**Round two-wheel robot chassis for classrooms**

**Who and why**
- An education brand sells it to schools and clubs. Students add their own cells, controller and sensors and learn to program a moving robot.
- 30,000 a year.

**Performance**
- Carries 0.25 kg of boards and cells on top.
- At least 0.5 m/s on the level at 6 V, loaded.
- Climbs a 10° ramp, loaded.
- Turns on the spot within a 160 mm circle.
- Crosses 1 mm tape and mat edges.
- Survives a full-speed run into a wall without lasting bend.

**Size and mass**
- Within 120 × 120 × 70 mm, without payload.
- No more than 180 g, without payload.

**Must fit**
- Spare TT-type hobby drive units that schools hold: body 22.5 mm high and 18.6 mm thick; two M3 mounting holes 17.3 mm apart, 20.7 mm behind the shaft; shaft 36.6 mm long, 5.4 mm across, 3.7 mm over its flats at both ends. Our own drives take the same place, wheels and encoder discs.
- Encoder discs up to 24 mm.
- A 9 g micro servo near the front: body up to 12.5 × 23.2 mm, screw holes 28 mm apart.
- Boards held by M2.5 screws or 2.5 mm cable ties, in many places.
- Student motor drivers: 3 to 6 V, at most 2 A a motor, 0.64 mm square pins at 2.54 mm pitch.

**Use**
- Indoors, on dusty floors and table tops.
- Lessons of up to an hour, 100 hours in all.
- A teacher can change a drive with hand tools.

**Maker**
- A maker of small metal and plastic parts for hobby robots, with hand assembly.
- Its largest press gives 80 t. Its moulds are simple two-plate tools.

---

**What the floor asks of each wheel**

I allow 0.16 kg for the chassis, so the loaded robot has 0.41 kg and weighs 4.0 N. A 10° ramp takes 4.0 × sin 10° = 0.70 N. A third support that slides under about 1.5 N adds 1.5 × 0.3 = 0.45 N. On wheels of 30 mm radius that is 1.15 × 0.030 / 2 = 0.017 N m each.

The hard load is the wall. Whatever stands furthest forward takes the hit, and I estimate 80 N at full speed.

**Axle behind the centre, one caster in front**

With the axle under the deck's centre, a centred payload has no margin against tipping unless there is a caster at each end. The driven wheels then stand between two casters, and an uneven floor can unload them. I put the axle 16.2 mm behind the centre and one caster 47 mm ahead of it.

The caster's lip is then 70.9 mm from the turning point and the bumper's nose 77 mm, a 154 mm circle. Moving the axle back to 25 mm would give 172 mm and break the limit. The payload's centre must lie between axle and caster. I plan for 10 mm ahead of the deck's centre, which is 26 mm ahead of the axle.

**Wheels outside two flats**

A full 120 mm disc with the wheels sunk into its sides needs notches over 55 mm long in the region where the drives are held. A 100 mm disc with flats 85 mm apart leaves the wheels outside, 101 mm apart at their middles and 109 mm over the tyres.

The wheels are 60 mm. At the drive's 198 rpm a 45 mm wheel gives only 0.47 m/s, and a 70 mm wheel takes the whole height limit.

**Two decks, spaced by the drive**

One high deck with the drives hung below it needs a caster 41.5 mm tall, and a knock on the caster would bend the deck 2.7 times as hard. One low deck makes the payload share its surface with the motors. Two decks 23 mm apart take the 22.5 mm drive body between them and leave the top free.

Each drive is bolted to a flat upright plate with two tabs at each end, which stand in slots of both decks. A bent angle would need a forming step and its own screws. The plate measures 23.1 mm over its shoulders against 23.0 mm for the four brass standoffs, so the deck screws also clamp the drives.

Both decks are the same piece, 1.5 mm 5052 aluminium. A 12.7 × 23.4 mm window takes the servo. Slots and holes of 3 mm and more take M2.5 screws and ties. A cross-shaped opening over each inner shaft end clears a 24 mm encoder disc, which reaches 12 mm from an axis that is 11.5 mm from the deck.

**1:48 in a body 18.6 mm thick**

A 130-size brushed motor is cheap to replace and draws 1.5 A stalled. At 25 mm long it can't lie across the body, so it lies along it and drives a crown wheel. Its 9,600 rpm must come down about 48 times.

Three equal stages need a 33-tooth output gear. At module 0.6 that is about 21 mm over its tips, and the housing is 20.1 mm inside. At module 0.5 it fits, but a blocked wheel then loads its teeth about a third harder. I use four: 9 to 28, 9 to 36, 20 to 25 and 9 to 28, or 48.4 in all. Past the motor's own pinion, the gears share two axes 11.25 mm apart: the output shaft, and a 2 mm steel pin.

The motor gives 5.2 mN m an ampere above its 0.2 A free current. With 90% a mesh, 0.4 A gives 5.2 × 0.2 × 48.4 × 0.66 = 33 mN m at the wheel, twice what the ramp asks. A blocked wheel gets 0.21 N m. That puts 0.21 / 0.0084 = 25 N on the last mesh, and 25 / (3.7 × 0.6 × 0.3) = 38 MPa in its teeth, with 0.3 as the form factor. Acetal yields at about 65 MPa. A wheel that is blocked suddenly must also stop the rotor, and that shock isn't in the sum: the teeth have to be tested for it before release.

Nylon and acetal alternate through the first three meshes, which limits wear. The last and slowest is acetal on acetal, with grease. The shaft runs in plain bores of the ABS housing, which also keeps out coarse dust.

**Caster and the deck's tip**

A swivelling wheel swings the robot aside at each reversal. An 8 mm acetal ball in a nylon cup doesn't. The cup's lip is 2.2 mm above the floor, and a brass stem holds it to the lower deck with one nut.

The weak place is the deck between the two rim slots beside the stem, 11.6 mm wide. A force on the lip acts 14.7 mm below the deck's middle. At 30 N the stress is 30 × 14.7 / (11.6 × 1.5² / 6) = about 100 MPa, half of yield. At 80 N it would be about 270 MPa, and the tip would bend. Decks of 2 mm would bring that to about 150 MPa but add some 15 g, most of the mass margin. They are also 2.4 times as stiff, which can raise the blow by √2.4, or 1.5 times: about 230 MPa, and they would bend too.

So a silicone bumper of about 2 g keeps the wall off the lip. It sits round the stem, between cup and deck, and its nose stands 6 mm beyond the lip. The loaded robot brings 0.41 × 0.62² / 2 = 0.079 J, or 79 N mm. At 60 Shore A, with a modulus of about 3.6 MPa, the nose has 3.6 × 15 × 6.6 / 10.5 = 34 N/mm. It gives way by √(2 × 79 / 34) = 2.2 mm, at about 75 N. Even if the stem takes 80 N, that acts only 3.3 mm below the deck's middle: 80 × 3.3 / (11.6 × 1.5² / 6) = about 61 MPa, a third of yield. A run into a wall has to prove it.

**Dies and moulds at 30,000 a year**

This volume pays for hard tools. A deck has about 1.4 m of cut edge, which takes 1,400 × 1.5 × 140 MPa = 290 kN, well inside an 80 t press. The upright plates come from the same strip stock. Both are tumbled and anodised.

Housing, gears, wheels, motor straps and caster cup are injection moulded; the housing's walls have 0.5° of draft. The silicone tyres are compression moulded with a bore 1.5% small and stretched over a rib on the rim. The bumper is compression moulded from the same silicone. The caster stem is turned from hexagon bar. Motors, standoffs, pins, screws, nuts, sockets and the ball are bought.

**Leads**

Each motor has a red and a black lead, soldered to its tabs and ending in a two-way 2.54 mm socket. They are laid loose between the decks, clear of the inner shaft ends, though no clip holds them there. Before release cable ties through the lower deck's slots must keep them off the shafts and encoder discs. The 15 mm centre hole or the servo window lets the sockets out.

**Assembly and changing a drive**

The gears are stacked in the open outer housing half, and the motor is laid in before the crown wheel. The inner half closes over them with two screws, and a soft strap hooks over the motor's rear. The plate, then the tyred wheel, complete each drive.

The standoffs go on the lower deck before the caster, which covers one of their screws and brings the bumper on its stem. The drives drop into their slots and the upper deck closes the frame with four screws.

To change a drive, unplug the leads, take off the upper deck, cut the tie on the leads, lift the drive out, undo the wheel's screw, pull the wheel and undo two M3 screws. Pads on the housing put the nuts 0.25 mm beyond the deck edges, so they can stand at any angle.

**Check against the brief**

- Size: met, 111 × 109 × 61 mm with the bumper and with the tyres stretched.
- Mass: to be weighed. I estimate 152 to 162 g.
- Payload of 0.25 kg: met, if centred between axle and caster. Midway between standoffs 40 mm apart, on at least 40 mm of deck width, 2.5 N gives (2.5 × 40 / 4) / (40 × 1.5² / 6) = 1.7 MPa.
- Speed: to be tested. It is 0.62 m/s free and about 0.60 m/s loaded, but 0.54 m/s loaded with the resistors named below, and the drag in that is an estimate.
- Ramp: to be tested. The torque is enough, 0.033 against 0.017 N m, but grip on a dusty ramp is unproven, and tipping at 28° is an estimate for steady running. A start at full voltage can lift the caster sooner and has to be tried on the ramp too.
- Turning circle: met, 154 mm over the bumper.
- 1 mm edges: to be tested. The lip clears them by about 1 mm, but the ball is small.
- Wall at full speed: to be tested. With the bumper the lower deck's tip stays near 61 MPa, a third of yield, but the blow and the bumper's stiffness are estimates.
- Encoder discs and servo: met. The servo has only 0.1 mm a side at its largest.
- Spare drives: to be tested. They fit between the decks, but a spare without pads needs its nuts set with a flat toward the deck, with 0.1 mm of room.
- Our own drives: met, with the same 22.5 × 18.6 mm body, mounting holes and shaft ends as the spares.
- Boards: met, with 3 mm holes and slots over both decks.
- Motor drivers: missed. The 2.54 mm sockets fit and a stalled motor draws 1.5 A, but a reversal at full speed briefly draws about 2.8 A. Before release each red lead must get a 2 Ω resistor, which with the motor's own 4 Ω brings that to 2.8 × 4 / 6 = 1.9 A. Motors differ, so this peak has to be measured. It takes 2 W while a wheel is blocked, so its place and cooling have to be worked out.
- 100 hours: to be tested, for brushes and for the acetal pair.
- An hour's lesson on a dusty floor: to be tested, for the motors' heat and for dust and hair in the caster's cup.
- Drive change: met, with a screwdriver, a 5.5 mm spanner, cutters and a new cable tie, if the spare already has its leads and resistor.
- Press: met, 290 kN against 80 t.
- Two-plate moulds: missed for one piece. The motor strap's two eyes need slides. Before release it must be moulded flat and bent round the motor at assembly, and its hold on the hooks then has to be tried.

ABS creeps under the motor screws, so these have a locking patch.

The model still lacks the resistors, the ties for the leads and the flat-moulded motor strap.

design.py (build123d, millimetres) builds the pieces and their assembly, and ends with product, the parts list, where each made piece names the folder of its shop programs. Its other words: bodies: what moves as one, the first standing still; joins: how the copies of a body hold; joints: a tree, each at 0 in the pose drawn; couples: gears, screws, belts and cables; rolls: how it runs on the floor; cables: drawn only; order: each copy with the way it comes from, and how far; show: about six seconds of the product at work; slack: loose by nature, but captive; along: threaded on before the wire is fixed; carries: the load of its use; yearly: how many are made in a year; spec: the ratings, loads, sizes and flows of such a product; drives: what moves each axis; tools: tool points with their payload. Part 1 of 2:

FILE: design.py
"""Two-wheel round robot chassis: two pierced decks, two 1:48 gearmotors, two wheels and a ball caster.

It stands on wheels and caster. The caster end is the front (-x), so +y is the right side.
"""
from math import acos, copysign, cos, degrees, pi, prod, radians, sin, sqrt, tan

from build123d import *


DRAFT = 0.5
SLOPE = tan(radians(DRAFT))
ON_BASE = (Align.CENTER, Align.CENTER, Align.MIN)
FROM_TOP = (Align.CENTER, Align.CENTER, Align.MAX)

# Frame
SHEET = 1.5
DECK_D, DECK_W = 100, 85
DECK_GAP = 23
TYRE_D, TYRE_W = 60, 8
AXLE_X, AXLE_Z = 16.2, TYRE_D / 2
DECK_Z = (AXLE_Z - DECK_GAP / 2 - SHEET, AXLE_Z + DECK_GAP / 2)
M3, M3_PITCH, M3_CORE, M3_CLEAR = 3, 0.5, 2.5, 3.2
DECK_SCREW_L, MOTOR_SCREW_L, PAN_D, PAN_H = 6, 24, 5.3, 2.1
NUT_AF, NUT_H = 5.5, 2.4
BAR_AF = 4.7
STANDOFF_THREAD, STANDOFF_DRILL, STANDOFF_MOUTH_D = 6, 8.5, 3.3
STANDOFFS = [(-40.2, 0), (40.2, 0), (0, 15), (0, -15)]
CASTER_X = -47  # the deck between this hole and the standoff is the weakest place: about 30 N sideways on the cup
BRACKET_W, TAB_W, BRACKET_Y = 15, 5, 22.5
TAB_PLAY, TAB_SIDE_PLAY, TAB_SLOT_R, TAB_LEAD_R = 0.2, 0.1, 0.15, 0.6  # along the slot and across it, its corners, the tab's ends
BRACKET_NIP = 0.1  # the shoulders stand this much higher than the standoffs, so the decks spring over them and clamp the drive
SHOULDER_W, SHOULDER_RELIEF = 2.8, 0.5  # the corners beside each shoulder are sunk, so the deck bears on its flat
MOUNT_X, MOUNT_Y, MOUNT_D = -20.7, 8.65, 3.1  # TT gearmotor mounting holes, from its output shaft
BRACKET_X = AXLE_X + MOUNT_X
PUNCH_R = 0.3


def both_sides(*spots):
    """Each spot and its mirror image about the x axis."""
    return [(x, side * y, *rest) for x, y, *rest in spots for side in ((1, -1) if y else (1,))]


# Deck pattern: holes (x, y, d), round-ended slots and square openings (x, y, length, width)
SERVO_X, SERVO_Y, SERVO_PITCH = -30.8, 4.7, 28  # window for a 9 g micro servo, its shaft on the centre line
SERVO_WINDOW = (12.7, 23.4)  # takes the SG90 (12.2 x 23) and the FS90 (12.5 x 23.2)
CROSS_Y = 16
DECK_HOLES = [
    (0, 0, 15),
    *[(x, y, M3_CLEAR) for x, y in [*STANDOFFS, (CASTER_X, 0), (-CASTER_X, 0)]],
    *[(x, y, 3) for x, y in both_sides((-33, 33), (-12.5, 33), (12.5, 33), (33, 33), (-20.2, 8), (-20.2, 20),
                                       (8.4, 8.4), (8.4, 23.5), (AXLE_X, 5.7), (AXLE_X, 26.5))],
    (32, 25, 3), (30.6, -23.3, 3),
    *[(SERVO_X, SERVO_Y + side * SERVO_PITCH / 2, 2) for side in (1, -1)],
]
DECK_SLOTS = both_sides((-17, 0, 10, 3), (-13, 10, 10, 3), (23, 0, 20, 3), (32.5, 10, 15, 3))
DECK_OPENINGS = [(SERVO_X, SERVO_Y, *SERVO_WINDOW), *both_sides((0, 26.5, 7.5, 3), (0, 38.2, 12, 3))]
TAB_SLOTS = both_sides(*[(BRACKET_X + side * (BRACKET_W - TAB_W) / 2, BRACKET_Y, TAB_W + TAB_PLAY, SHEET + TAB_SIDE_PLAY) for side in (1, -1)])
CROSS_ARMS = [(18, 4.5), (6.2, 14)]
RIM_SLOT_R, RIM_SLOT_W, RIM_SLOT_FROM, RIM_SLOT_ARC = 45.8, 3.2, 9.3, 24

# Gear train: (driver, driven) from the motor to the wheel, 48.4 in all.
PRESSURE_ANGLE, BACKLASH, TIP_CLEARANCE, ROOT_ROUND = 20, 0.1, 0.125, 0.3  # the root's radius in modules
STAGES = [(9, 28), (9, 36), (20, 25), (9, 28)]
MODULES = [0.5, 0.5, 0.5, 0.6]
SHIFTS = [(0.4, None), (0.4, -0.4), (0.1, -0.1), (0.4, -0.15)]  # the crown's teeth follow from its pinion's
ADDENDA = [(0.9, None), (0.9, 1.15), (1.1, 1.1), (0.9, 1)]  # long where three plays add between the two gears
PIN_X = -MODULES[1] * sum(STAGES[1]) / 2
PIN_D, PIN_L, PIN_TOP = 2, 18, 10.3
PIN_GRIP = 0.02  # the pin is pressed into the cover, and its other end is a push fit in the case
SHAFT_PLAY, PIN_PLAY = 0.12, 0.1  # on the diameter: shaft in the housing and in the idler, gears on the pin; precision moulded
END_PLAY = 0.1  # at the faces of a gear stack; the crown is drawn on its boss, where its tooth force holds it
LEAD_IN, SMALL_LEAD_IN = 0.4, 0.2  # chamfers of bores, sockets, pegs and pinion ends
# Heights along the output shaft, from the housing's joint face, outboard positive
CROWN_Z, CROWN_WEB_Z, CROWN_ROOT_Z, CROWN_TIP_Z = -5.5, -4.2, -3.15, -1.85
CROWN_R, CROWN_HUB_D, CROWN_LAND, CROWN_CLEARANCE = (6.9, 8), 6, 0.15, 0.2
IDLER_Z, IDLER_FACE = -1.3, 2.2
SECOND_Z, SECOND_FACE = 1.35, 2.4
OUTPUT_Z, OUTPUT_FACE = 4.2, 3.7
OUTPUT_DISH_R, OUTPUT_DISH_DEPTH = (4, 6.2), 0.8  # cored from both faces to an even web
STACK_TOP = OUTPUT_Z + OUTPUT_FACE
# Along the rotor shaft; the pinion ends outside the second wheel's tips, which leaves the last two stages their wide faces
PINION_Z, PINION_HUB_D, PINION_HUB_L, PINION_FACE, PINION_BORE = 2.1, 3.2, 1.3, 3.5, 1.94
SHAFT_D, SHAFT_AF, SHAFT_L, FLAT_L = 5.4, 3.7, 36.6, 8  # TT gearmotor output shaft
SHAFT_SEAT_L = 6  # both ends keep those sizes without draft over this length, for the wheel and for an encoder disc
SHAFT_PILOT_D, SHAFT_PILOT_L = 1.7, 17.6  # cored from both ends

# Gear housing, from the output shaft; x toward the nose
CASE_FRONT, CASE_REAR, NECK_END = 11.25, -25.2, -37.4
CASE_H, CASE_T, CASE_R, CASE_WALL, CASE_EDGE = 22.5, 9.3, 4.5, 1.2, 0.5
NECK_T = 8.6
NOSE_TAB_L, NOSE_TAB_W, NOSE_TAB_T, NOSE_HOLE_D = 5, 5, 1.35, 2.8
BUMP_D, BUMP_H = 4, 2
CASE_SCREWS = both_sides((-22.9, 5.6))
CASE_SCREW_D, CASE_SCREW_L, CASE_SCREW_HEAD_D, CASE_SCREW_SINK = 1.7, 12, 3.2, 1.2
CORE_HOLES, CORE_HOLE_D, CORE_HOLE_L = both_sides((-23.6, 9.6)), 1.4, 4
PEGS, PEG_D, PEG_H, PEG_PLAY = both_sides((8.4, 8.4), (-6.5, 9.4)), 1.5, 1.8, 0.15
MOUNT_BOSS_R, SCREW_BOSS_R, PEG_BOSS_R, IDLER_BOSS_D = 2.6, 2.2, 1.65, 8
NUT_SEAT_H = 0.9  # pads under the motor nuts put them beyond the decks' edges, where they may stand at any angle
LUG_X, LUG_W, LUG_LIP, LUG_GAP, LUG_TOP, LUG_WINDOW = -32, 5, 0.8, 10, 11.2, 2.4
LUG_RAMP, LUG_ROUND = 3.2, 1.5  # the hook's back rises from the neck and rounds over into its top
SEAT_TOP = CASE_T + NUT_SEAT_H
DRIVE_Y = BRACKET_Y + SHEET / 2 + CASE_T

# 130-size motor, from its front face; its shaft points to +z
MOTOR_D, MOTOR_AF, MOTOR_L, CAN_L, CAN_WALL, MOTOR_PLAY = 20, 15, 25, 20.3, 0.6, 0.1
MOTOR_NOSE_D, MOTOR_NOSE_L, MOTOR_BOSS_D, MOTOR_BOSS_L, MOTOR_BOSS_FLAT = 6, 1.6, 10, 2, 4
MOTOR_SHAFT_D, MOTOR_SHAFT_FRONT, MOTOR_SHAFT_REAR = 2, 9.5, -28.7
KNURL_D, KNURL_Z, KNURL_L, KNURL_RIDGES = 2.14, 2.8, 3.8, 16  # straight knurl under the pinion
CAP_EDGE, CAP_KEY_L, CAP_GROOVE_W = 1.8, 2.2, 2.6
BUSH_D, BUSH_L, CAP_FLOOR, CAP_WALL = 4.6, 1.6, 1.1, 1.9
CORE_D, CORE_Z, CORE_L, MAGNET_Z, MAGNET_L, AIR_GAP = 12.8, -14.5, 9.5, -16, 13, 0.4
MAGNET_W, MAGNET_GAP, MAGNET_WIRE = 12.4, 8, 0.6
POLES, POLE_W, SHOE_T, COIL_R, COIL_T = 3, 2, 1, (2.1, 4.6), 1.7
COMMUTATOR_D, COMMUTATOR_Z, COMMUTATOR_L, COLLAR_D, COLLAR_T = 3.6, -23.6, 4.6, 8, 1
BRUSH_Z, BRUSH_W, BRUSH_T, TERMINAL_X, TERMINAL_H = -22.2, 1.8, 0.3, 6, 1.6

# Motor strap
STRAP_T, STRAP_W, STRAP_BEND, STRAP_RING_D = 1.2, 9, 2.6, 17
STRAP_LEAN = 0.9  # each leg leans in from its pad toward the end cap
STRAP_STRETCH = 0.6  # each leg is moulded this much short, so its eye is drawn into the hook
PAD_L, PAD_W, PAD_R, PAD_BAR, EYE_L, EYE_W = 9.4, 12, 1, 2.6, 4.4, 5.5
PAD_LEAD_IN = 0.7  # bevel under the pad's end, which rides up the hook

# Wheel and tyre, from the mid-plane; +z is outboard
WHEEL_Y = 50.5
RIM_ID, RIM_OD, RIM_W = 46.6, 51.8, 7.6
RIB_D, RIB_W = 55.4, 3.4
HUB_D, HUB_T, HUB_HOLE_D, HUB_HOLE_R = 18, 4, 2.8, 6.3
BOSS_D, BOSS_L, SOCKET_GRIP = 8, 5, 0.05
SPOKES, SPOKE_ROOT_W, SPOKE_TIP_W, SPOKE_SLOT_W, SPOKE_SLOT_R = 5, 5.6, 4.4, 2, (11.3, 22.7)
SPOKE_TIP_T, SPOKE_STEP, SPOKE_BLEND = 2.6, 0.3, 1.2  # the spokes lie a step below the hub's face, and blend into the rim
TREADS, TREAD_W, TREAD_DEPTH, TYRE_SHOULDER = 180, 0.5, 0.3, 0.9
TYRE_STRETCH = 0.015  # the tyre, of 60 Shore A, is moulded this much under rim and rib
WHEEL_SCREW_D, WHEEL_SCREW_L, WHEEL_SCREW_WASHER_D = 2, 8, 5
WHEEL_ANGLES = {"right": 28, "left": 16}

# Caster, from the floor
BALL_D, BALL_PLAY = 8, 0.1
CUP_D, CUP_Z, CUP_TOP, CUP_SHOULDER_R = 13, 2.2, 11.9, 1.5
CUP_MOUTH_D, CUP_THROAT_D = 9.4, 7.8
CUP_LIP_D, CUP_LIP_H, CUP_LIP_CHAMFER, CUP_FLARE_H = 15.4, 1.1, 0.5, 1.8
CUP_ROOF = 1.3  # nylon between the ball and the stem's foot
STEM_FOOT_L = 0.8
STEM_THREAD, STEM_CHAMFER = 6, 0.35
STEM_RELIEF_D, STEM_NECK_D, STEM_GROOVE_L = 2.3, 3.6, 1.3  # thread relief and neck are as wide as one tool

# Bumper, from the caster stem's axis: forward to its nose, and back to its tail
BUMPER_REACH, BUMPER_TAIL, BUMPER_W, BUMPER_R = 13.7, 6, 15, 3
BUMPER_BORE, BUMPER_PLAY = 5.2, 0.2  # the bore grips the stem's corners; play at the deck's edge and round the screw head

# Leads and their two-way 2.54 mm sockets
LEAD_D, SOCKET_L, SOCKET_PITCH = 1.3, 14, 2.54
CONTACT_W, CONTACT_L, CRIMP_L, HEADER_PIN = 1.6, 13, 2.5, 0.64
LEAD_PITCH, LEAD_FORK = 2.1, 3.5  # red from black, along the pair and where it forks to the motor's tabs
SOCKETS = {"right": ((-23, -14, 30), 30), "left": ((-26.6, -3.7, 23), 116)}  # tail, heading
LEAD_WAYS = {  # loose loops between the decks, clear of standoffs and shaft ends
    "right": [(-23.5, 14.5, 34), (-19.5, 11.5, 35.5), (-7, 9.5, 39), (-6.5, -4.5, 37.5), (-25, -4.5, 36.5), (-16, 14, 27.5),
              (-31, 16, 24.5), (-33, 0.5, 29), (-42, -10, 30), (-34, -16.5, 35.5)],
    "left": [(-25, -15.5, 23.5), (-15.5, -15, 22), (-6.5, -12, 24), (-6.5, -2, 32.5), (-5.5, 15.5, 28), (-17, 18.5, 22.5),
             (-23.5, 9.5, 23), (-13.5, 2, 28), (-8.5, -7.5, 27), (-16, -12, 21.5), (-22.5, -10, 21)],
}


def draft_pin(d, length, mode=Mode.SUBTRACT, down=False):
    """A round pin or cored hole of diameter d where it starts, narrowing along its length."""
    r, end = d / 2, d / 2 - length * SLOPE
    return Cone(end, r, length, align=FROM_TOP, mode=mode) if down else Cone(r, end, length, align=ON_BASE, mode=mode)


def lead_in(d, size):
    """The chamfer at the mouth of a bore of diameter d, which runs up from here."""
    return Cone(d / 2 + size, d / 2 - size, 2 * size, align=ON_BASE, mode=Mode.SUBTRACT)


def flatted(d, across):
    """A circle with two flats that face +y and -y."""
    with BuildSketch(mode=Mode.PRIVATE) as outline:
        Circle(d / 2)
        Rectangle(d + 1, across, mode=Mode.INTERSECT)
    return outline.sketch


def block(x0, x1, width, z0, z1, mode=Mode.ADD):
    """A block between two x and two z, centred in y."""
    with Locations(((x0 + x1) / 2, 0, (z0 + z1) / 2)):
        return Box(abs(x1 - x0), width, abs(z1 - z0), mode=mode)


def polar(r, angle):
    return r * cos(angle), r * sin(angle)


# ---- Frame

def cross_outline():
    with BuildSketch(mode=Mode.PRIVATE) as cross:
        for length, width in CROSS_ARMS:
            Rectangle(length, width)
        fillet(cross.vertices(), PUNCH_R)
    return cross.sketch


def rim_slot_starts():
    return [turn + start for turn in (0, 180) for start in (RIM_SLOT_FROM, -RIM_SLOT_FROM - RIM_SLOT_ARC)]


def make_deck():
    cross = cross_outline()
    rim_arcs = [CenterArc((0, 0), RIM_SLOT_R, start, RIM_SLOT_ARC) for start in rim_slot_starts()]
    with BuildPart() as deck:
        with BuildSketch():
            add(flatted(DECK_D, DECK_W))
            for x, y, d in DECK_HOLES:
                with Locations((x, y)):
                    Circle(d / 2, mode=Mode.SUBTRACT)
            for x, y, length, width in DECK_SLOTS:
                with Locations((x, y)):
                    SlotOverall(length, width, mode=Mode.SUBTRACT)
            for openings, corner in ((DECK_OPENINGS, PUNCH_R), (TAB_SLOTS, TAB_SLOT_R)):
                for x, y, length, width in openings:
                    with Locations((x, y)):
                        RectangleRounded(length, width, corner, mode=Mode.SUBTRACT)
            with Locations(both_sides((AXLE_X, CROSS_Y))):
                add(cross, mode=Mode.SUBTRACT)
            for arc in rim_arcs:
                SlotArc(arc, RIM_SLOT_W, mode=Mode.SUBTRACT)
        extrude(amount=SHEET)
    return deck.part


def bracket_corners():
    """The bracket's outline (x, y, radius): at each end two tabs, and between them a shoulder with sunk corners."""
    side, notch, tip, shoulder = BRACKET_W / 2, BRACKET_W / 2 - TAB_W, DECK_GAP / 2 + SHEET, (DECK_GAP + BRACKET_NIP) / 2
    quarter = [(side, tip, TAB_LEAD_R), (notch, tip, TAB_LEAD_R), (notch, shoulder - SHOULDER_RELIEF, PUNCH_R), (SHOULDER_W / 2, shoulder, PUNCH_R)]
    end = quarter + [(-x, y, r) for x, y, r in reversed(quarter)]
    return [(way * x, way * y, r) for way in (1, -1) for x, y, r in end]


def make_motor_bracket():
    with BuildPart() as bracket:
        with BuildSketch() as blank:
            Polygon(*[(x, y) for x, y, _ in bracket_corners()], align=None)
            for x, y, r in bracket_corners():
                fillet(blank.vertices().sort_by_distance((x, y, 0))[0], r)
            with Locations(both_sides((0, MOUNT_Y))):
                Circle(M3_CLEAR / 2, mode=Mode.SUBTRACT)
        extrude(amount=SHEET)
    return bracket.part


# ---- Gears

PINION, WHEEL = 0, 1


def pitch_radius(stage, gear):
    return MODULES[stage] * STAGES[stage][gear] / 2


def base_radius(stage, gear):
    return pitch_radius(stage, gear) * cos(radians(PRESSURE_ANGLE))


def tip_radius(stage, gear):
    return pitch_radius(stage, gear) + MODULES[stage] * (SHIFTS[stage][gear] + ADDENDA[stage][gear])


def root_radius(stage, gear):
    """Each root just clears the tips of the gear that it meshes with."""
    return -PIN_X - tip_radius(stage, 1 - gear) - TIP_CLEARANCE if stage else -CROWN_TIP_Z - CROWN_CLEARANCE


def half_tooth_angle(stage, gear, r):
    """Half the angle that an involute tooth spans at radius r, without backlash."""
    pressure, here = radians(PRESSURE_ANGLE), acos(min(1, base_radius(stage, gear) / r))
    return (pi / 2 + 2 * SHIFTS[stage][gear] * tan(pressure)) / STAGES[stage][gear] + tan(pressure) - pressure - tan(here) + here


def spur_outline(stage, gear):
    """Involute teeth with rounded roots, the first on +x."""
    count, root, tip, root_r = STAGES[stage][gear], root_radius(stage, gear), tip_radius(stage, gear), ROOT_ROUND * MODULES[stage]
    start = max(root + root_r, base_radius(stage, gear))
    flank = [(r, half_tooth_angle(stage, gear, r) - BACKLASH / 4 / pitch_radius(stage, gear)) for r in (start, (start + tip) / 2, tip)]
    foot, step, turn = flank[0][1], 2 * pi / count, root_r / (root + root_r)
    corner = [(root + root_r * (1 - sin(a)), foot + turn * (1 - cos(a))) for a in (0, pi / 4, pi / 2)]
    edges = []
    for k in range(count):
        at = k * step
        for side in (1, -1):
            face, round_root = [[polar(r, at + side * half) for r, half in points] for points in (flank, corner)]
            edges += [Edge.make_three_point_arc(*face), Edge.make_three_point_arc(*round_root)]
            if start > root + root_r:
                edges.append(Edge.make_line(round_root[0], face[0]))
        edges += [Edge.make_line(polar(tip, at - flank[-1][1]), polar(tip, at + flank[-1][1])),
                  Edge.make_line(polar(root, at + corner[-1][1]), polar(root, at + step - corner[-1][1]))]
    outline = Face(Wire(edges))
    return outline if outline.normal_at().Z > 0 else -outline


def teeth(stage, gear, z0, z1):
    """Adds a stage's pinion or wheel between two heights."""
    extrude(Pos(0, 0, z0) * spur_outline(stage, gear), amount=z1 - z0)


def pinion_end(stage, z, bore):
    """The end of a pinion that goes on first: the tips and the bore are chamfered."""
    tip = tip_radius(stage, PINION)
    with BuildPart() as chamfers:
        with BuildSketch(Plane.XZ):
            Polygon((tip + 0.1, z - LEAD_IN - 0.1), (tip + 0.1, z), (tip - LEAD_IN, z), align=None)
            Polygon((bore / 2 - 0.1, z - SMALL_LEAD_IN - 0.1), (bore / 2 + SMALL_LEAD_IN, z), (bore / 2 - 0.1, z), align=None)
        revolve(axis=Axis.Z)
    return chamfers.part


def crown_tooth():
    """A face-gear tooth on +x: at each radius it is the rack that the motor pinion rolls on there, lowered where it would run to a point."""
    driver, driven = STAGES[0]
    foot_z, sections = -tip_radius(0, PINION), []
    for r in (CROWN_R[0], sum(CROWN_R) / 2, CROWN_R[1]):
        rolling = r * driver / driven
        lean = tan(acos(base_radius(0, PINION) / rolling))
        half = pi * r / driven - rolling * half_tooth_angle(0, PINION, rolling) - BACKLASH / 4
        tip_z = min(CROWN_TIP_Z, (half - CROWN_LAND / 2) / lean - rolling)
        foot, tip = [half + (-z - rolling) * lean for z in (foot_z, tip_z)]
        flank = [(foot, CROWN_ROOT_Z), (foot, foot_z), (tip, tip_z)]
        sections.append(Wire.make_polygon([(r, y, z) for y, z in flank] + [(r, -y, z) for y, z in reversed(flank)]))
    return Solid.make_loft(sections, ruled=True)


def shaft_d(z):
    """The output shaft's diameter: the standard's along the seat at each end, and drafted from there toward the gear."""
    from_end = SHAFT_L / 2 - z if z > OUTPUT_Z else SHAFT_L / 2 + z
    return SHAFT_D + 2 * SLOPE * max(0, from_end - SHAFT_SEAT_L)


def make_motor_pinion():
    with BuildPart() as pinion:
        Cylinder(PINION_HUB_D / 2, PINION_HUB_L, align=ON_BASE)
        teeth(0, PINION, PINION_HUB_L, PINION_HUB_L + PINION_FACE)
        Hole(PINION_BORE / 2)  # pressed over the rotor shaft's knurl
        lead_in(PINION_BORE, SMALL_LEAD_IN)
    return pinion.part


def make_crown_wheel():
    top, bore = SECOND_Z - END_PLAY, PIN_D + PIN_PLAY
    tooth, end = crown_tooth(), pinion_end(1, top, bore)
    with BuildPart() as crown:
        with Locations((0, 0, CROWN_Z)):
            Cylinder(CROWN_R[1] + 0.1, CROWN_ROOT_Z - CROWN_Z, align=ON_BASE)
        with Locations((0, 0, CROWN_WEB_Z)):
            Cylinder(CROWN_R[0] - 0.1, -CROWN_WEB_Z, align=ON_BASE, mode=Mode.SUBTRACT)
        with PolarLocations(0, STAGES[0][WHEEL]):
            add(tooth)
        with Locations((0, 0, CROWN_WEB_Z)):
            Cylinder(CROWN_HUB_D / 2, CROWN_TIP_Z - CROWN_WEB_Z, align=ON_BASE)
        teeth(1, PINION, CROWN_TIP_Z, top)
        Hole(bore / 2)
        add(end, mode=Mode.SUBTRACT)
    return crown.part


def make_idler_wheel():
    """Its pinion is large enough to keep a rim of 1.2 tooth depths round the shaft."""
    top = OUTPUT_Z - END_PLAY
    bore = shaft_d(top) + SHAFT_PLAY
    end = pinion_end(2, top, bore)
    with BuildPart() as idler:
        teeth(1, WHEEL, IDLER_Z, IDLER_Z + IDLER_FACE)
        teeth(2, PINION, IDLER_Z + IDLER_FACE, top)
        with Locations((0, 0, top)):
            draft_pin(bore, top - IDLER_Z, down=True)
        add(end, mode=Mode.SUBTRACT)
    return idler.part


def make_second_wheel():
    bore = PIN_D + PIN_PLAY
    end = pinion_end(3, STACK_TOP, bore)
    with BuildPart() as second:
        teeth(2, WHEEL, SECOND_Z, SECOND_Z + SECOND_FACE)
        teeth(3, PINION, SECOND_Z + SECOND_FACE, STACK_TOP)
        Hole(bore / 2)
        add(end, mode=Mode.SUBTRACT)
    return second.part


def output_dishes():
    """The ring-shaped hollows in the output gear's inboard and outboard face."""
    (inner, outer), lean = OUTPUT_DISH_R, OUTPUT_DISH_DEPTH / 2
    with BuildPart() as dishes:
        with BuildSketch(Plane.XZ):
            for face, floor in ((OUTPUT_Z, OUTPUT_Z + OUTPUT_DISH_DEPTH), (STACK_TOP, STACK_TOP - OUTPUT_DISH_DEPTH)):
                Polygon((inner, face), (outer, face), (outer - lean, floor), (inner + lean, floor), align=None)
        revolve(axis=Axis.Z)
    return dishes.solids().sort_by(Axis.Z)


def make_output_shaft():
    r, flat, end, dishes = SHAFT_D / 2, SHAFT_AF / 2, SHAFT_L / 2, output_dishes()
    steps = [SMALL_LEAD_IN - end, SHAFT_SEAT_L - end, OUTPUT_Z, STACK_TOP, end - SHAFT_SEAT_L, end - SMALL_LEAD_IN]
    with BuildPart() as shaft:
        with BuildSketch(Plane.XZ):
            Polygon((0, -end), (r - SMALL_LEAD_IN, -end), *[(shaft_d(z) / 2, z) for z in steps], (r - SMALL_LEAD_IN, end), (0, end), align=None)
        revolve(axis=Axis.Z)
        with BuildSketch(Plane.YZ):
            Polygon((flat - SMALL_LEAD_IN, end), (flat, end - LEAD_IN), (flat, end - SHAFT_SEAT_L),
                    (flat + SLOPE * (FLAT_L - SHAFT_SEAT_L), end - FLAT_L), (SHAFT_D, end - FLAT_L), (SHAFT_D, end), align=None)
            mirror(about=Plane.XZ)
            mirror(about=Plane.YZ)
        extrude(amount=SHAFT_D, both=True, mode=Mode.SUBTRACT)
        teeth(3, WHEEL, OUTPUT_Z, STACK_TOP)
        add(dishes, mode=Mode.SUBTRACT)
        with Locations(Plane.XY.offset(end), Plane.XY.reverse().offset(end)):
            draft_pin(SHAFT_PILOT_D, SHAFT_PILOT_L, down=True)
    return shaft.part


# ---- Gear housing: both halves are built with the joint face on z = 0

def case_outline(inset=0):
    with BuildSketch(mode=Mode.PRIVATE) as outline:
        with Locations(((CASE_FRONT + CASE_REAR) / 2, 0)):
            Rectangle(CASE_FRONT - CASE_REAR - 2 * inset, CASE_H - 2 * inset)
        fillet(outline.vertices().group_by(Axis.X)[-1], CASE_R - inset)
    return outline.sketch


def gear_room():
    """The room for the gears, round the bosses of pegs and screws."""
    with BuildSketch() as plan:
        add(case_outline(CASE_WALL))
        with Locations(PEGS):
            Circle(PEG_BOSS_R, mode=Mode.SUBTRACT)
        for spots, r in ((both_sides((MOUNT_X, MOUNT_Y)), MOUNT_BOSS_R), (CASE_SCREWS, SCREW_BOSS_R)):
            for x, y in spots:  # each boss runs out into the rear corner
                with Locations((x + r, y - copysign(r, y))):
                    RectangleRounded(CASE_H, CASE_H, r, align=(Align.MAX, Align.MIN if y > 0 else Align.MAX), mode=Mode.SUBTRACT)
        offset(amount=-CASE_EDGE)
        offset(amount=CASE_EDGE)
    return extrude(plan.sketch, amount=CASE_T - CASE_WALL, taper=DRAFT)


def motor_room():
    """The pocket for the can, open at the neck's end, and the seat that the two halves close on the motor's nose, without play."""
    with BuildPart() as room:
        extrude(Plane.YZ.offset(CASE_REAR + 1) * flatted(MOTOR_D + 2 * MOTOR_PLAY, MOTOR_AF + 2 * MOTOR_PLAY), amount=NECK_END - CASE_REAR - 3)
        with BuildSketch():
            with Locations((CASE_REAR, 0)):
                Rectangle(30, 30, align=(Align.MAX, Align.CENTER))
        extrude(amount=CASE_T, taper=DRAFT, mode=Mode.INTERSECT)
        with Locations(Plane.YZ.offset(CASE_REAR)):
            Cylinder(MOTOR_NOSE_D / 2, 3 * CASE_WALL)
    return room.part


def lug_window():
    """The opening through which the underside of the strap's hook is moulded."""
    with BuildPart() as window:
        block(LUG_X, LUG_X + LUG_WINDOW, LUG_W, MOTOR_AF / 2, LUG_GAP)
    return window.part


def housing_half(nut_seats=()):
    rooms = [gear_room(), motor_room(), lug_window()]
    with BuildPart() as neck:
        extrude(Plane.YZ.offset(CASE_REAR + 1) * flatted(CASE_H - 0.1, 2 * NECK_T), amount=NECK_END - CASE_REAR - 2)
        with BuildSketch():
            with Locations((NECK_END, 0)):
                Rectangle(30, 30, align=(Align.MIN, Align.CENTER))
        extrude(amount=CASE_T, taper=DRAFT, mode=Mode.INTERSECT)
    with BuildPart() as half:
        extrude(case_outline(), amount=CASE_T, taper=DRAFT)
        fillet(half.edges().group_by(Axis.Z)[-1], CASE_EDGE)
        add(neck.part)
        with BuildSketch():
            with Locations((CASE_FRONT, 0)):
                RectangleRounded(2 * NOSE_TAB_L, NOSE_TAB_W, CASE_EDGE)
            with Locations((CASE_FRONT + NOSE_TAB_L / 2, 0)):
                Circle(NOSE_HOLE_D / 2, mode=Mode.SUBTRACT)
        extrude(amount=NOSE_TAB_T)
        with BuildSketch(Plane.XZ) as hook:  # the strap's end rides up its back and drops in under its lip
            Polygon((LUG_X - LUG_RAMP, NECK_T), (LUG_X + LUG_LIP, NECK_T), (LUG_X + LUG_LIP, LUG_TOP),
                    (LUG_X - LUG_RAMP + LUG_TOP - NECK_T, LUG_TOP), align=None)
            fillet(hook.vertices().group_by(Axis.Y)[-1].sort_by(Axis.X)[0], LUG_ROUND)
            fillet(hook.vertices().group_by(Axis.Y)[-1].sort_by(Axis.X)[-1], LEAD_IN)
        extrude(amount=LUG_W / 2, both=True)
        add(rooms, mode=Mode.SUBTRACT)
        if nut_seats:
            with BuildSketch(Plane.XY.offset(CASE_T - CASE_EDGE)):
                with Locations(nut_seats):
                    Circle(NUT_AF / 2)
                add(case_outline(SMALL_LEAD_IN), mode=Mode.INTERSECT)
            extrude(amount=CASE_EDGE + NUT_SEAT_H)
        with Locations([(x, y, SEAT_TOP) for x, y in both_sides((MOUNT_X, MOUNT_Y))]):
            draft_pin(MOUNT_D + 2 * SEAT_TOP * SLOPE, SEAT_TOP, down=True)
        with Locations([(x, y, SEAT_TOP) for x, y in CORE_HOLES]):
            draft_pin(CORE_HOLE_D, NUT_SEAT_H + CORE_HOLE_L, down=True)
    return half.part


def make_gear_case():
    """The inboard half, with the pegs, and the bosses on which crown and idler run. It is closed over shaft, pin and pegs in turn."""
    half, floor, idler_seat, bore = housing_half(), CASE_T - CASE_WALL, END_PLAY - IDLER_Z, shaft_d(IDLER_Z) + SHAFT_PLAY
    with BuildPart() as boss:
        with Locations((0, 0, floor)):
            draft_pin(IDLER_BOSS_D, floor - idler_seat, Mode.ADD, down=True)
        with BuildSketch(Plane.XY):  # cut back where the crown passes
            with Locations((PIN_X, 0)):
                Rectangle(2 * (CROWN_R[1] + CASE_WALL), CASE_H)
        extrude(amount=CASE_EDGE - CROWN_Z, taper=DRAFT, mode=Mode.SUBTRACT)
    with BuildPart() as case:
        add([half, boss.part])
        with Locations((0, 0, idler_seat)):
            draft_pin(bore, CASE_T)
            lead_in(bore, LEAD_IN)
        with Locations((PIN_X, 0, floor)):
            draft_pin(PIN_D + 2 * CASE_WALL, floor + CROWN_Z, Mode.ADD, down=True)
        with Locations((PIN_X, 0, -CROWN_Z)):
            Cylinder(PIN_D / 2, floor + CROWN_Z, align=ON_BASE, mode=Mode.SUBTRACT)
            lead_in(PIN_D, LEAD_IN)
        with Locations(PEGS):
            draft_pin(PEG_D, PEG_H, Mode.ADD, down=True)
        chamfer(case.edges().group_by(Axis.Z)[0], LEAD_IN)
        with Locations(CASE_SCREWS):
            draft_pin(0.8 * CASE_SCREW_D, CASE_SCREW_L - CASE_T + CASE_SCREW_SINK + 1.5)
            lead_in(0.8 * CASE_SCREW_D, SMALL_LEAD_IN)
    return case.part


def make_gear_cover():
    """The outboard half, in which the gears are stacked, with the locating bump that also holds the gear pin."""
    half, floor, thrust = housing_half(both_sides((MOUNT_X, MOUNT_Y))), CASE_T - CASE_WALL, STACK_TOP + END_PLAY
    with BuildPart() as cover:
        add(half)
        with Locations((PIN_X, 0, CASE_T)):
            draft_pin(BUMP_D, BUMP_H, Mode.ADD)
        fillet(cover.edges().group_by(Axis.Z)[-1], CASE_EDGE)
        for x, bore, top in ((0, shaft_d(thrust) + SHAFT_PLAY, CASE_T), (PIN_X, PIN_D - PIN_GRIP, PIN_TOP)):
            with Locations((x, 0, thrust)):
                Cylinder(bore / 2 + CASE_WALL, floor - STACK_TOP, align=ON_BASE)
                Cylinder(bore / 2, top - thrust, align=ON_BASE, mode=Mode.SUBTRACT)
                lead_in(bore, SMALL_LEAD_IN)
        with Locations(PEGS):
            draft_pin(PEG_D + PEG_PLAY, PEG_H + 0.5)
            lead_in(PEG_D + PEG_PLAY, SMALL_LEAD_IN)
        with Locations(CASE_SCREWS):
            draft_pin(CASE_SCREW_D + 0.3, CASE_T)
        with Locations([(x, y, SEAT_TOP) for x, y in CASE_SCREWS]):
            draft_pin(CASE_SCREW_HEAD_D + 0.2, NUT_SEAT_H + CASE_SCREW_SINK, down=True)
    return cover.part


STRAP_X = CASE_REAR - MOTOR_L
EYE_Z = LUG_X - STRAP_X - STRAP_STRETCH
STRAP_L = EYE_Z + PAD_BAR


def strap_section(grow):
    """The inside of the strap's U, bevelled at its mouth, or its outside if grown by the thickness."""
    pad, heel = NECK_T + grow, NECK_T + grow - STRAP_LEAN
    mouth = [(pad, STRAP_L)] if grow else [(pad, STRAP_L - PAD_LEAD_IN), (pad + PAD_LEAD_IN, STRAP_L)]
    leg = [(heel, -grow), (pad, STRAP_L - PAD_L), *mouth]
    with BuildSketch(Plane.YZ, mode=Mode.PRIVATE) as section:
        Polygon(*leg, *[(-y, z) for y, z in reversed(leg)], align=None)
        fillet(section.vertices().group_by(Axis.Y)[0], STRAP_BEND + grow)
    return section.sketch


def boss_outline(play=0):
    """The motor's rear boss: round, with one flat."""
    with BuildSketch(mode=Mode.PRIVATE) as outline:
        Circle(MOTOR_BOSS_D / 2 + play)
        with Locations((0, MOTOR_BOSS_FLAT + play)):
            Rectangle(MOTOR_BOSS_D, MOTOR_BOSS_D, align=(Align.CENTER, Align.MIN), mode=Mode.SUBTRACT)
    return outline.sketch


def make_motor_strap():
    """z = 0 bears on the motor's end cap. Each pad is gripped by its shoulders and drawn up its hook's back until the eye drops over."""
    with BuildPart() as strap:
        Cylinder(STRAP_RING_D / 2, 2 * STRAP_BEND)
        block(-STRAP_W / 2, STRAP_W / 2, 2 * LUG_TOP, -STRAP_T, STRAP_L)
        with BuildSketch(Plane.XZ):
            with Locations((0, STRAP_L - PAD_L / 2)):
                RectangleRounded(PAD_W, PAD_L, PAD_R)
        extrude(amount=LUG_TOP, both=True)
        extrude(strap_section(STRAP_T), amount=STRAP_RING_D, both=True, mode=Mode.INTERSECT)
        extrude(strap_section(0), amount=STRAP_RING_D, both=True, mode=Mode.SUBTRACT)
        block(-EYE_W / 2, EYE_W / 2, 2 * LUG_TOP, EYE_Z - EYE_L, EYE_Z, Mode.SUBTRACT)
        extrude(boss_outline(MOTOR_PLAY), amount=-STRAP_T, mode=Mode.SUBTRACT)
    return strap.part


# ---- Bought 130 motor, in its parts

def can_outline(inset=0):
    return flatted(MOTOR_D - 2 * inset, MOTOR_AF - 2 * inset)


def cap_keys():
    """Where the end cap reaches into notches of the can: beside each bent tab, and on the flats."""
    with BuildPart() as keys:
        with Locations((0, 0, -CAN_L)):
            with GridLocations(0, CAP_GROOVE_W, 1, 2):
                Box(MOTOR_D + 1, 1.1, CAP_KEY_L, align=ON_BASE)
            Box(4, MOTOR_AF + 1, 1.5, align=ON_BASE)
    return keys.part


def make_motor_can():
    keys = cap_keys()
    with BuildPart() as can:
        extrude(can_outline(), amount=-CAN_L)
        fillet(can.edges().group_by(Axis.Z)[-1], 0.9)
        Cylinder(MOTOR_NOSE_D / 2, MOTOR_NOSE_L, align=ON_BASE)
        extrude(Pos(0, 0, -CAN_WALL) * can_outline(CAN_WALL), amount=-CAN_L, mode=Mode.SUBTRACT)
        Hole(BUSH_D / 2)
        add(keys, mode=Mode.SUBTRACT)
    return can.part


def make_motor_brush():
    """A strip that wipes the commutator and ends in a solder tab on the inboard flat."""
    x, y = COMMUTATOR_D / 2, -MOTOR_AF / 2
    with BuildPart() as brush:
        with BuildSketch():
            Polygon((x, 2.5), (x, y - BRUSH_T), (TERMINAL_X - BRUSH_T, y - BRUSH_T), (TERMINAL_X - BRUSH_T, y - TERMINAL_H),
                    (TERMINAL_X, y - TERMINAL_H), (TERMINAL_X, y), (x + BRUSH_T, y), (x + BRUSH_T, 2.5), align=None)
        extrude(amount=BRUSH_W / 2, both=True)
    return brush.part


BRUSH_PLACES = [Location((0, 0, BRUSH_Z), (0, turn, 0)) for turn in (0, 180)]


def make_motor_cap():
    can, brush = make_motor_can(), make_motor_brush()
    with BuildPart() as cap:
        extrude(Pos(0, 0, -MOTOR_L) * can_outline(), amount=MOTOR_L - CAN_L + CAP_KEY_L)
        fillet(cap.edges().group_by(Axis.Z)[0], CAP_EDGE)
        extrude(Pos(0, 0, -MOTOR_L) * boss_outline(), amount=-MOTOR_BOSS_L)
        extrude(Pos(0, 0, CAP_FLOOR - MOTOR_L) * can_outline(CAP_WALL), amount=MOTOR_L, mode=Mode.SUBTRACT)
        with Locations((0, 0, CAP_FLOOR - MOTOR_L)):
            Cylinder(BUSH_D / 2, BUSH_L, align=FROM_TOP, mode=Mode.SUBTRACT)
        Hole(MOTOR_SHAFT_D / 2 + 0.2, -MOTOR_SHAFT_REAR)
        with Locations((0, 0, -CAN_L)):
            with GridLocations(MOTOR_D, 0, 2, 1):
                Box(2.2, CAP_GROOVE_W, MOTOR_L, align=FROM_TOP, mode=Mode.SUBTRACT)
        with Locations((0, -3, -MOTOR_L - MOTOR_BOSS_L)):
            Box(5, 1, 1, align=ON_BASE, mode=Mode.SUBTRACT)
        add([can, *(place * brush for place in BRUSH_PLACES)], mode=Mode.SUBTRACT)
    return cap.part


def make_motor_magnet():
    with BuildPart() as magnet:
        with BuildSketch(Plane.XY.offset(MAGNET_Z)):
            Circle(MOTOR_D / 2 - CAN_WALL)
            Circle(CORE_D / 2 + AIR_GAP, mode=Mode.SUBTRACT)
            with Locations((MAGNET_GAP / 2, 0)):
                Rectangle(MOTOR_D, MAGNET_W, align=(Align.MIN, Align.CENTER), mode=Mode.INTERSECT)
        extrude(amount=MAGNET_L)
    return magnet.part


def make_magnet_spring():
    """A hairpin that wedges the two magnets apart."""
    with BuildPart() as spring:
        with BuildSketch(Plane.XZ.offset(-MAGNET_W / 2)):
            with Locations((0, MAGNET_Z - 1.5 + MAGNET_L)):
                RectangleRounded(MAGNET_GAP, 2 * MAGNET_L, 1.5 + MAGNET_WIRE)
                RectangleRounded(MAGNET_GAP - 2 * MAGNET_WIRE, 2 * (MAGNET_L - MAGNET_WIRE), 1.5, mode=Mode.SUBTRACT)
                Rectangle(MOTOR_D, MOTOR_L, align=(Align.CENTER, Align.MIN), mode=Mode.SUBTRACT)
        extrude(amount=MAGNET_WIRE)
    return spring.part


def make_motor_bush():
    with BuildPart() as bush:
        Cylinder(BUSH_D / 2, BUSH_L, align=ON_BASE)
        Hole(MOTOR_SHAFT_D / 2 + 0.02)
    return bush.part


def make_motor_rotor():
    """Knurled shaft, thrust collar and the three-pole stack."""
    with BuildPart() as rotor:
        with Locations((0, 0, MOTOR_SHAFT_REAR)):
            Cylinder(MOTOR_SHAFT_D / 2, MOTOR_SHAFT_FRONT - MOTOR_SHAFT_REAR, align=ON_BASE)
        chamfer(rotor.edges().filter_by(GeomType.CIRCLE), 0.2)
        with BuildSketch(Plane.XY.offset(KNURL_Z)):
            with PolarLocations(KNURL_D / 2 - 0.15, KNURL_RIDGES):
                RegularPolygon(0.15, 4)
        extrude(amount=KNURL_L)
        with Locations((0, 0, -END_PLAY)):
            Cylinder(1.6, 2, align=FROM_TOP)
        with BuildSketch(Plane.XY.offset(CORE_Z)):
            Circle(CORE_D / 2)
            Circle(CORE_D / 2 - SHOE_T, mode=Mode.SUBTRACT)
            with PolarLocations(CORE_D / 2, POLES, 180 / POLES):
                Rectangle(4, 2, mode=Mode.SUBTRACT)
            Circle(2)
            with PolarLocations(0, POLES):
                Rectangle(CORE_D / 2 - SHOE_T / 2, POLE_W, align=(Align.MIN, Align.CENTER))
        extrude(amount=CORE_L)
    return rotor.part


def make_motor_winding():
    """A coil round each pole, with its ends led to the commutator's collar."""
    collar = COMMUTATOR_Z + COMMUTATOR_L + COLLAR_T
    with BuildPart() as coil:
        with BuildSketch(Plane.YZ.offset(COIL_R[0])):
            with Locations((0, CORE_Z + CORE_L / 2)):
                RectangleRounded(POLE_W + 2 * COIL_T, CORE_L + 2 * COIL_T, COIL_T + 0.2)
                Rectangle(POLE_W, CORE_L, mode=Mode.SUBTRACT)
        extrude(amount=COIL_R[1] - COIL_R[0])
        with Locations((COLLAR_D / 2 - 1, 0, collar)):
            Cylinder(0.3, CORE_Z - collar - 1, align=ON_BASE)
    with BuildPart() as winding:
        with PolarLocations(0, POLES):
            add(coil.part)
        with Locations((0, 0, collar)):
            Cylinder(COLLAR_D / 2 - 0.6, 0.4, align=ON_BASE)
            Cylinder(COLLAR_D / 2 - 1.4, 0.4, align=ON_BASE, mode=Mode.SUBTRACT)
    return winding.part


def make_motor_commutator():
    with BuildPart() as commutator:
        with Locations((0, 0, COMMUTATOR_Z)):
            Cylinder(COMMUTATOR_D / 2, COMMUTATOR_L, align=ON_BASE)
            with PolarLocations(COMMUTATOR_D / 2, POLES):
                Box(0.6, 0.2, COMMUTATOR_L, align=ON_BASE, mode=Mode.SUBTRACT)
        with Locations((0, 0, COMMUTATOR_Z + COMMUTATOR_L)):
            Cylinder(COLLAR_D / 2, COLLAR_T, align=ON_BASE)
        Hole(MOTOR_SHAFT_D / 2, MOTOR_L)
    return commutator.part


# ---- Wheel and tyre

SOCKET_FLOOR = DRIVE_Y + SHAFT_L / 2 - WHEEL_Y


def wheel_openings():
    """The windows between the five spokes, which flare into the rim, and the slot in each spoke."""
    reach = RIM_ID / 2 + 0.4
    with BuildSketch(mode=Mode.PRIVATE) as windows:
        Circle(reach)
        Circle(HUB_D / 2, mode=Mode.SUBTRACT)
        with PolarLocations(0, SPOKES):
            Polygon((HUB_D / 2 - 1, -SPOKE_ROOT_W / 2), (reach, -SPOKE_TIP_W / 2), (reach, SPOKE_TIP_W / 2), (HUB_D / 2 - 1, SPOKE_ROOT_W / 2),
                    align=None, mode=Mode.SUBTRACT)
        corners = windows.vertices().sort_by_distance((0, 0, 0))
        fillet(corners[2 * SPOKES:], 1.4)
        fillet(windows.vertices().sort_by_distance((0, 0, 0))[:2 * SPOKES], 0.6)
    with BuildSketch(mode=Mode.PRIVATE) as slots:
        with PolarLocations(sum(SPOKE_SLOT_R) / 2, SPOKES):
            SlotOverall(SPOKE_SLOT_R[1] - SPOKE_SLOT_R[0], SPOKE_SLOT_W)
    return windows.faces() + slots.faces()


def spoke_blends(openings):
    """The fillets in which the spokes' outboard faces run into the rim."""
    face, rim = HUB_T / 2 - SPOKE_STEP, RIM_ID / 2 + 0.3
    with BuildPart() as blends:
        with BuildSketch(Plane.XZ):
            with Locations((rim - SPOKE_BLEND, face + SPOKE_BLEND)):
                Rectangle(SPOKE_BLEND + 0.5, SPOKE_BLEND + 0.5, align=(Align.MIN, Align.MAX))
                Circle(SPOKE_BLEND, mode=Mode.SUBTRACT)
        revolve(axis=Axis.Z)
        add(openings, mode=Mode.SUBTRACT)
    return blends.part


def make_wheel():
    openings = [extrude(face, amount=way * HUB_T, taper=-1) for face in wheel_openings() for way in (1, -1)]
    blends = spoke_blends(openings)
    with BuildPart() as wheel:
        with Locations((0, 0, -HUB_T / 2)):
            Cylinder(RIM_OD / 2 - 0.3, HUB_T - SPOKE_STEP, align=ON_BASE)
        add(openings, mode=Mode.SUBTRACT)
        fillet([edge for wire in wheel.faces().sort_by(Axis.Z)[-1].inner_wires() for edge in wire.edges()], 0.3)
        with Locations((0, 0, HUB_T / 2 - SPOKE_STEP)):
            Cone(HUB_D / 2 - 0.4, HUB_D / 2 - 0.5, SPOKE_STEP, align=ON_BASE)
        add(blends)
        with BuildSketch(Plane.XZ):  # the spokes thin toward the rim
            Polygon((HUB_D / 2 + 1, -HUB_T / 2), (RIM_OD / 2, -HUB_T / 2), (RIM_OD / 2, HUB_T / 2 - SPOKE_STEP - SPOKE_TIP_T), align=None)
        revolve(axis=Axis.Z, mode=Mode.SUBTRACT)
        with BuildSketch(Plane.XZ):  # rim, with the rib that keeps the tyre on
            Polygon((RIM_ID / 2, 0), (RIM_ID / 2 + 0.3, RIM_W / 2), (RIM_OD / 2 - 0.04, RIM_W / 2), (RIM_OD / 2, RIB_W / 2),
                    (RIB_D / 2 - 0.3, RIB_W / 2), (RIB_D / 2 - 0.03, RIB_W / 2 - 0.3), (RIB_D / 2, 0), align=None)
            mirror(about=Plane.XZ)
        revolve(axis=Axis.Z)
        draft_pin(BOSS_D, BOSS_L, Mode.ADD, down=True)
        with BuildSketch(Plane.XY.offset(-BOSS_L)):
            add(flatted(SHAFT_D - SOCKET_GRIP, SHAFT_AF - SOCKET_GRIP))
        extrude(amount=BOSS_L + SOCKET_FLOOR, mode=Mode.SUBTRACT)
        chamfer(wheel.faces().sort_by(Axis.Z)[0].inner_wires()[0].edges(), 0.3)
        Hole(WHEEL_SCREW_D / 2 + 0.1)
        # Two holes through the hub, and two blind ones from the inboard face
        with Locations([(0, side * HUB_HOLE_R, -HUB_T / 2) for side in (1, -1)]):
            draft_pin(HUB_HOLE_D, HUB_T)
        with Locations([(side * HUB_HOLE_R, 0, -HUB_T / 2) for side in (1, -1)]):
            draft_pin(HUB_HOLE_D, HUB_T - 1.5)
    return wheel.part


def tyre_seat():
    """The room inside the tyre: its groove grips the rib, and its two lips grip the rim."""
    with BuildPart() as seat:
        Cylinder(RIM_OD * (1 - TYRE_STRETCH) / 2, TYRE_W)
        Cylinder(RIB_D * (1 - TYRE_STRETCH) / 2, RIB_W)
    return seat.part


def tread_outline():
    """The ring of cross ribs, with a tapered groove between each two."""
    top, root, step = TYRE_D / 2, TYRE_D / 2 - TREAD_DEPTH, 2 * pi / TREADS
    land, foot = (step - TREAD_W / top) / 2, (step - TREAD_W / 2 / top) / 2
    edges = []
    for k in range(TREADS):
        at = k * step
        groove = [polar(top, at + land), polar(root, at + foot), polar(root, at + step - foot), polar(top, at + step - land)]
        edges += [Edge.make_three_point_arc(polar(top, at - land), polar(top, at), groove[0]), *map(Edge.make_line, groove, groove[1:])]
    return Face(Wire(edges))


def make_tyre():
    seat, shoulder = tyre_seat(), TYRE_D / 2 - TREAD_DEPTH - 0.05
    with BuildPart() as tyre:
        Cylinder(shoulder, TYRE_W)
        fillet(tyre.edges().filter_by(GeomType.CIRCLE), TYRE_SHOULDER - 0.05)
        extrude(Pos(0, 0, TYRE_SHOULDER - TYRE_W / 2) * tread_outline(), amount=TYRE_W - 2 * TYRE_SHOULDER, dir=(0, 0, 1))
        add(seat, mode=Mode.SUBTRACT)
    return tyre.part


# ---- Caster

STEM_L = DECK_Z[0] - BALL_D - BALL_PLAY - CUP_ROOF

def make_caster_stem():
    """z = 0 bears on the deck. The cup holds the hexagon above the neck, and the hexagon foot below it keys the stem in."""
    with BuildPart() as stem:
        with BuildSketch():
            RegularPolygon(BAR_AF / 2, 6, major_radius=False)
        extrude(amount=-STEM_L)
        with Locations((0, 0, STEM_FOOT_L - STEM_L)):
            Cylinder(BAR_AF, STEM_GROOVE_L, align=ON_BASE, mode=Mode.SUBTRACT)
            Cylinder(STEM_NECK_D / 2, STEM_GROOVE_L, align=ON_BASE)
        Cylinder(STEM_RELIEF_D / 2, STEM_GROOVE_L, align=ON_BASE)
        with Locations((0, 0, STEM_GROOVE_L)):
            Cylinder(M3 / 2, STEM_THREAD - STEM_GROOVE_L, align=ON_BASE)
        chamfer(stem.edges().group_by(Axis.Z)[-1], STEM_CHAMFER)
    return stem.part


def ball_room():
    """The ball's socket, its retaining throat and the lead-in."""
    r, centre = BALL_D / 2 + BALL_PLAY, BALL_D / 2
    throat = centre - sqrt(r ** 2 - (CUP_THROAT_D / 2) ** 2)
    with BuildPart() as room:
        with BuildSketch(Plane.XZ):
            with BuildLine():
                Polyline((0, centre + r), (0, CUP_Z), (CUP_MOUTH_D / 2, CUP_Z), (CUP_THROAT_D / 2, throat))
                ThreePointArc((CUP_THROAT_D / 2, throat), (r, centre), (0, centre + r))
            make_face()
        revolve(axis=Axis.Z)
    return room.part


def make_caster_cup():
    room, stem = ball_room(), Pos(0, 0, DECK_Z[0]) * make_caster_stem()
    lip, waist, shoulder = CUP_LIP_D / 2, (CUP_D / 2 + 0.15, CUP_Z + CUP_LIP_H + CUP_FLARE_H / 2), (CUP_D / 2, CUP_TOP)
    with BuildPart() as cup:
        with BuildSketch(Plane.XZ) as section:
            Polygon((0, CUP_Z), (lip - CUP_LIP_CHAMFER, CUP_Z), (lip, CUP_Z + CUP_LIP_CHAMFER), (lip, CUP_Z + CUP_LIP_H), waist, shoulder,
                    (0, CUP_TOP), align=None)
            for corner, r in ((waist, CUP_FLARE_H), (shoulder, CUP_SHOULDER_R)):
                fillet(section.vertices().sort_by_distance((*corner, 0))[0], r)
        revolve(axis=Axis.Z)
        add([room, stem], mode=Mode.SUBTRACT)
    return cup.part


def make_caster_ball():
    with BuildPart() as ball:
        Sphere(BALL_D / 2)
    return ball.part


def make_bumper():
    """It fills the room between cup and deck. Its nose stands before the deck's edge, no higher than the deck, so a spanner reaches the nut."""
    with BuildPart() as bumper:
        with BuildSketch(Plane.XY.offset(CUP_TOP)):
            with Locations(((BUMPER_TAIL - BUMPER_REACH) / 2, 0)):
                RectangleRounded(BUMPER_TAIL + BUMPER_REACH, BUMPER_W, BUMPER_R)
        extrude(amount=DECK_Z[0] + SHEET - CUP_TOP)
        with Locations((-CASTER_X, 0, DECK_Z[0])):
            Cylinder(DECK_D / 2 + BUMPER_PLAY, 2 * SHEET, align=ON_BASE, mode=Mode.SUBTRACT)
        with Locations((STANDOFFS[0][0] - CASTER_X, 0, DECK_Z[0])):  # room for the head of the standoff's screw
            Cylinder(PAN_D / 2 + BUMPER_PLAY, PAN_H + BUMPER_PLAY, align=FROM_TOP, mode=Mode.SUBTRACT)
        with Locations((0, 0, CUP_TOP)):
            Cylinder(BUMPER_BORE / 2, DECK_Z[0] - CUP_TOP, align=ON_BASE, mode=Mode.SUBTRACT)
    return bumper.part


# ---- Standard parts

def cross_recess(top, width, depth):
    with BuildPart() as recess:
        with BuildSketch(Plane.XZ, Plane.YZ):
            Polygon((-width / 2, top), (-width / 6, top - depth), (width / 6, top - depth), (width / 2, top), align=None)
        extrude(amount=width / 9, both=True)
    return recess.part


def pan_screw(d, length, head_d, head_h, point, washer_d=0):
    """A cross-recessed pan screw; z = 0 bears on the work."""
    with BuildPart() as screw:
        Cylinder(head_d / 2, head_h, align=ON_BASE)
        fillet(screw.edges().group_by(Axis.Z)[-1], 0.55 * head_h)
        if washer_d:
            Cylinder(washer_d / 2, 0.5, align=ON_BASE)
        Cylinder(d / 2, length, align=FROM_TOP)
        chamfer(screw.edges().group_by(Axis.Z)[0], point)
        add(cross_recess(head_h, 0.58 * head_d, 0.65 * head_h), mode=Mode.SUBTRACT)
    return screw.part


def make_deck_screw():
    return pan_screw(M3, DECK_SCREW_L, PAN_D, PAN_H, 0.35)


def make_motor_screw():
    return pan_screw(M3, MOTOR_SCREW_L, PAN_D, PAN_H, 0.35)


def make_case_screw():
    return pan_screw(CASE_SCREW_D, CASE_SCREW_L, CASE_SCREW_HEAD_D, 1.4, 0.6)


def make_wheel_screw():
    return pan_screw(WHEEL_SCREW_D, WHEEL_SCREW_L, 3.6, 1.6, 0.5, WHEEL_SCREW_WASHER_D)


def make_nut():
    with BuildPart() as nut:
        Cylinder(NUT_AF / 2 + 0.45, NUT_H, align=ON_BASE)
        chamfer(nut.edges().filter_by(GeomType.CIRCLE), 0.4)
        with BuildSketch():
            RegularPolygon(NUT_AF / 2, 6, major_radius=False)
        extrude(amount=NUT_H, mode=Mode.INTERSECT)
        Hole(M3 / 2)
    return nut.part


def make_standoff():
    with BuildPart() as standoff:
        with BuildSketch():
            RegularPolygon(BAR_AF / 2, 6, major_radius=False)
        extrude(amount=DECK_GAP)
        for end in (Plane.XY, Plane.XY.offset(DECK_GAP).reverse()):
            with Locations(end):
                Cylinder(M3 / 2, STANDOFF_THREAD, align=ON_BASE, mode=Mode.SUBTRACT)
                Cylinder(M3_CORE / 2, STANDOFF_DRILL, align=ON_BASE, mode=Mode.SUBTRACT)
                Cone(STANDOFF_MOUTH_D / 2, 0, STANDOFF_MOUTH_D / 2, align=ON_BASE, mode=Mode.SUBTRACT)
    return standoff.part


def make_gear_pin():
    with BuildPart() as pin:
        Cylinder(PIN_D / 2, PIN_L, align=ON_BASE)
        chamfer(pin.edges().filter_by(GeomType.CIRCLE), 0.2)
    return pin.part


def make_lead_socket():
    """A two-way housing for 0.64 mm square pins at 2.54 mm; the leads enter at x = 0."""
    with BuildPart() as socket:
        block(0, SOCKET_L, 2 * SOCKET_PITCH, -SOCKET_PITCH / 2, SOCKET_PITCH / 2)
        with GridLocations(0, SOCKET_PITCH, 1, 2):
            block(0, CONTACT_L, CONTACT_W, -CONTACT_W / 2, CONTACT_W / 2, Mode.SUBTRACT)
            block(CONTACT_L, SOCKET_L, 1, -0.5, 0.5, Mode.SUBTRACT)
            block(SOCKET_L - 5.5, SOCKET_L - 3.5, 1.5, 0, SOCKET_PITCH, Mode.SUBTRACT)
    return socket.part


def make_socket_contact():
    """A crimped box contact; its lead enters at x = 0."""
    with BuildPart() as contact:
        block(0, CONTACT_L, CONTACT_W, -CONTACT_W / 2, CONTACT_W / 2)
        with Locations(Plane.YZ):
            Cylinder(LEAD_D / 2, CRIMP_L, align=ON_BASE, mode=Mode.SUBTRACT)
        block(CONTACT_L / 2, CONTACT_L, HEADER_PIN, -HEADER_PIN / 2, HEADER_PIN / 2, Mode.SUBTRACT)
    return contact.part


# ---- Places

SIDES = {"right": 1, "left": -1}
DRIVES = {side: Location((AXLE_X, way * DRIVE_Y, AXLE_Z), (-90 * way, 0, 0)) for side, way in SIDES.items()}
MOTOR = Location(Plane((CASE_REAR, 0, 0), x_dir=(0, 1, 0), z_dir=(1, 0, 0)))
RATIOS = [driven / driver for driver, driven in STAGES]
RATIO = prod(RATIOS)


def in_drives(*places):
    """The given places in the right drive, then in the left one."""
    return [drive * place for drive in DRIVES.values() for place in places]


def geared(ratio, start, at=Location()):
    """The place in each drive of a piece that turns ratio times for a turn of the wheel."""
    return [DRIVES[side] * at * Rot(0, 0, start + ratio * WHEEL_ANGLES[side]) for side in SIDES]


def socket_place(side):
    tail, heading = SOCKETS[side]
    return Location(tail, (0, 0, heading))


def lead(side, pole):
    """One lead from its solder tab to its socket: pole 1 is red, -1 black."""
    start = DRIVES[side] * MOTOR * Pos(-pole * (TERMINAL_X + LEAD_D / 2), -MOTOR_AF / 2 - TERMINAL_H + 0.3, BRUSH_Z)
    end = socket_place(side) * Pos(CRIMP_L, pole * SOCKET_PITCH / 2, 0)
    spreads = [LEAD_FORK, *[LEAD_PITCH] * (len(LEAD_WAYS[side]) - 1)]
    points = [start.position, *(Vector(x, y, z + pole * SIDES[side] * spread / 2) for (x, y, z), spread in zip(LEAD_WAYS[side], spreads)), end.position]
    ways = [Vector(0, -SIDES[side], 0), *((b - a).normalized() for a, b in zip(points, points[2:])), end.x_axis.direction]
    return {"d": LEAD_D, "finish": "red plastic" if pole > 0 else "black plastic",
            "through": [["frame", list(point), list(way)] for point, way in zip(points, ways)]}


if __name__ == "__main__":
    deck, bracket, standoff = make_deck(), make_motor_bracket(), make_standoff()
    case, cover, strap, pin = make_gear_case(), make_gear_cover(), make_motor_strap(), make_gear_pin()
    pinion, crown, idler, second, shaft = make_motor_pinion(), make_crown_wheel(), make_idler_wheel(), make_second_wheel(), make_output_shaft()
    can, cap, magnet, brush, bush = make_motor_can(), make_motor_cap(), make_motor_magnet(), make_motor_brush(), make_motor_bush()
    spring, rotor, winding, commutator = make_magnet_spring(), make_motor_rotor(), make_motor_winding(), make_motor_commutator()
    wheel, tyre, socket, contact = make_wheel(), make_tyre(), make_lead_socket(), make_socket_contact()
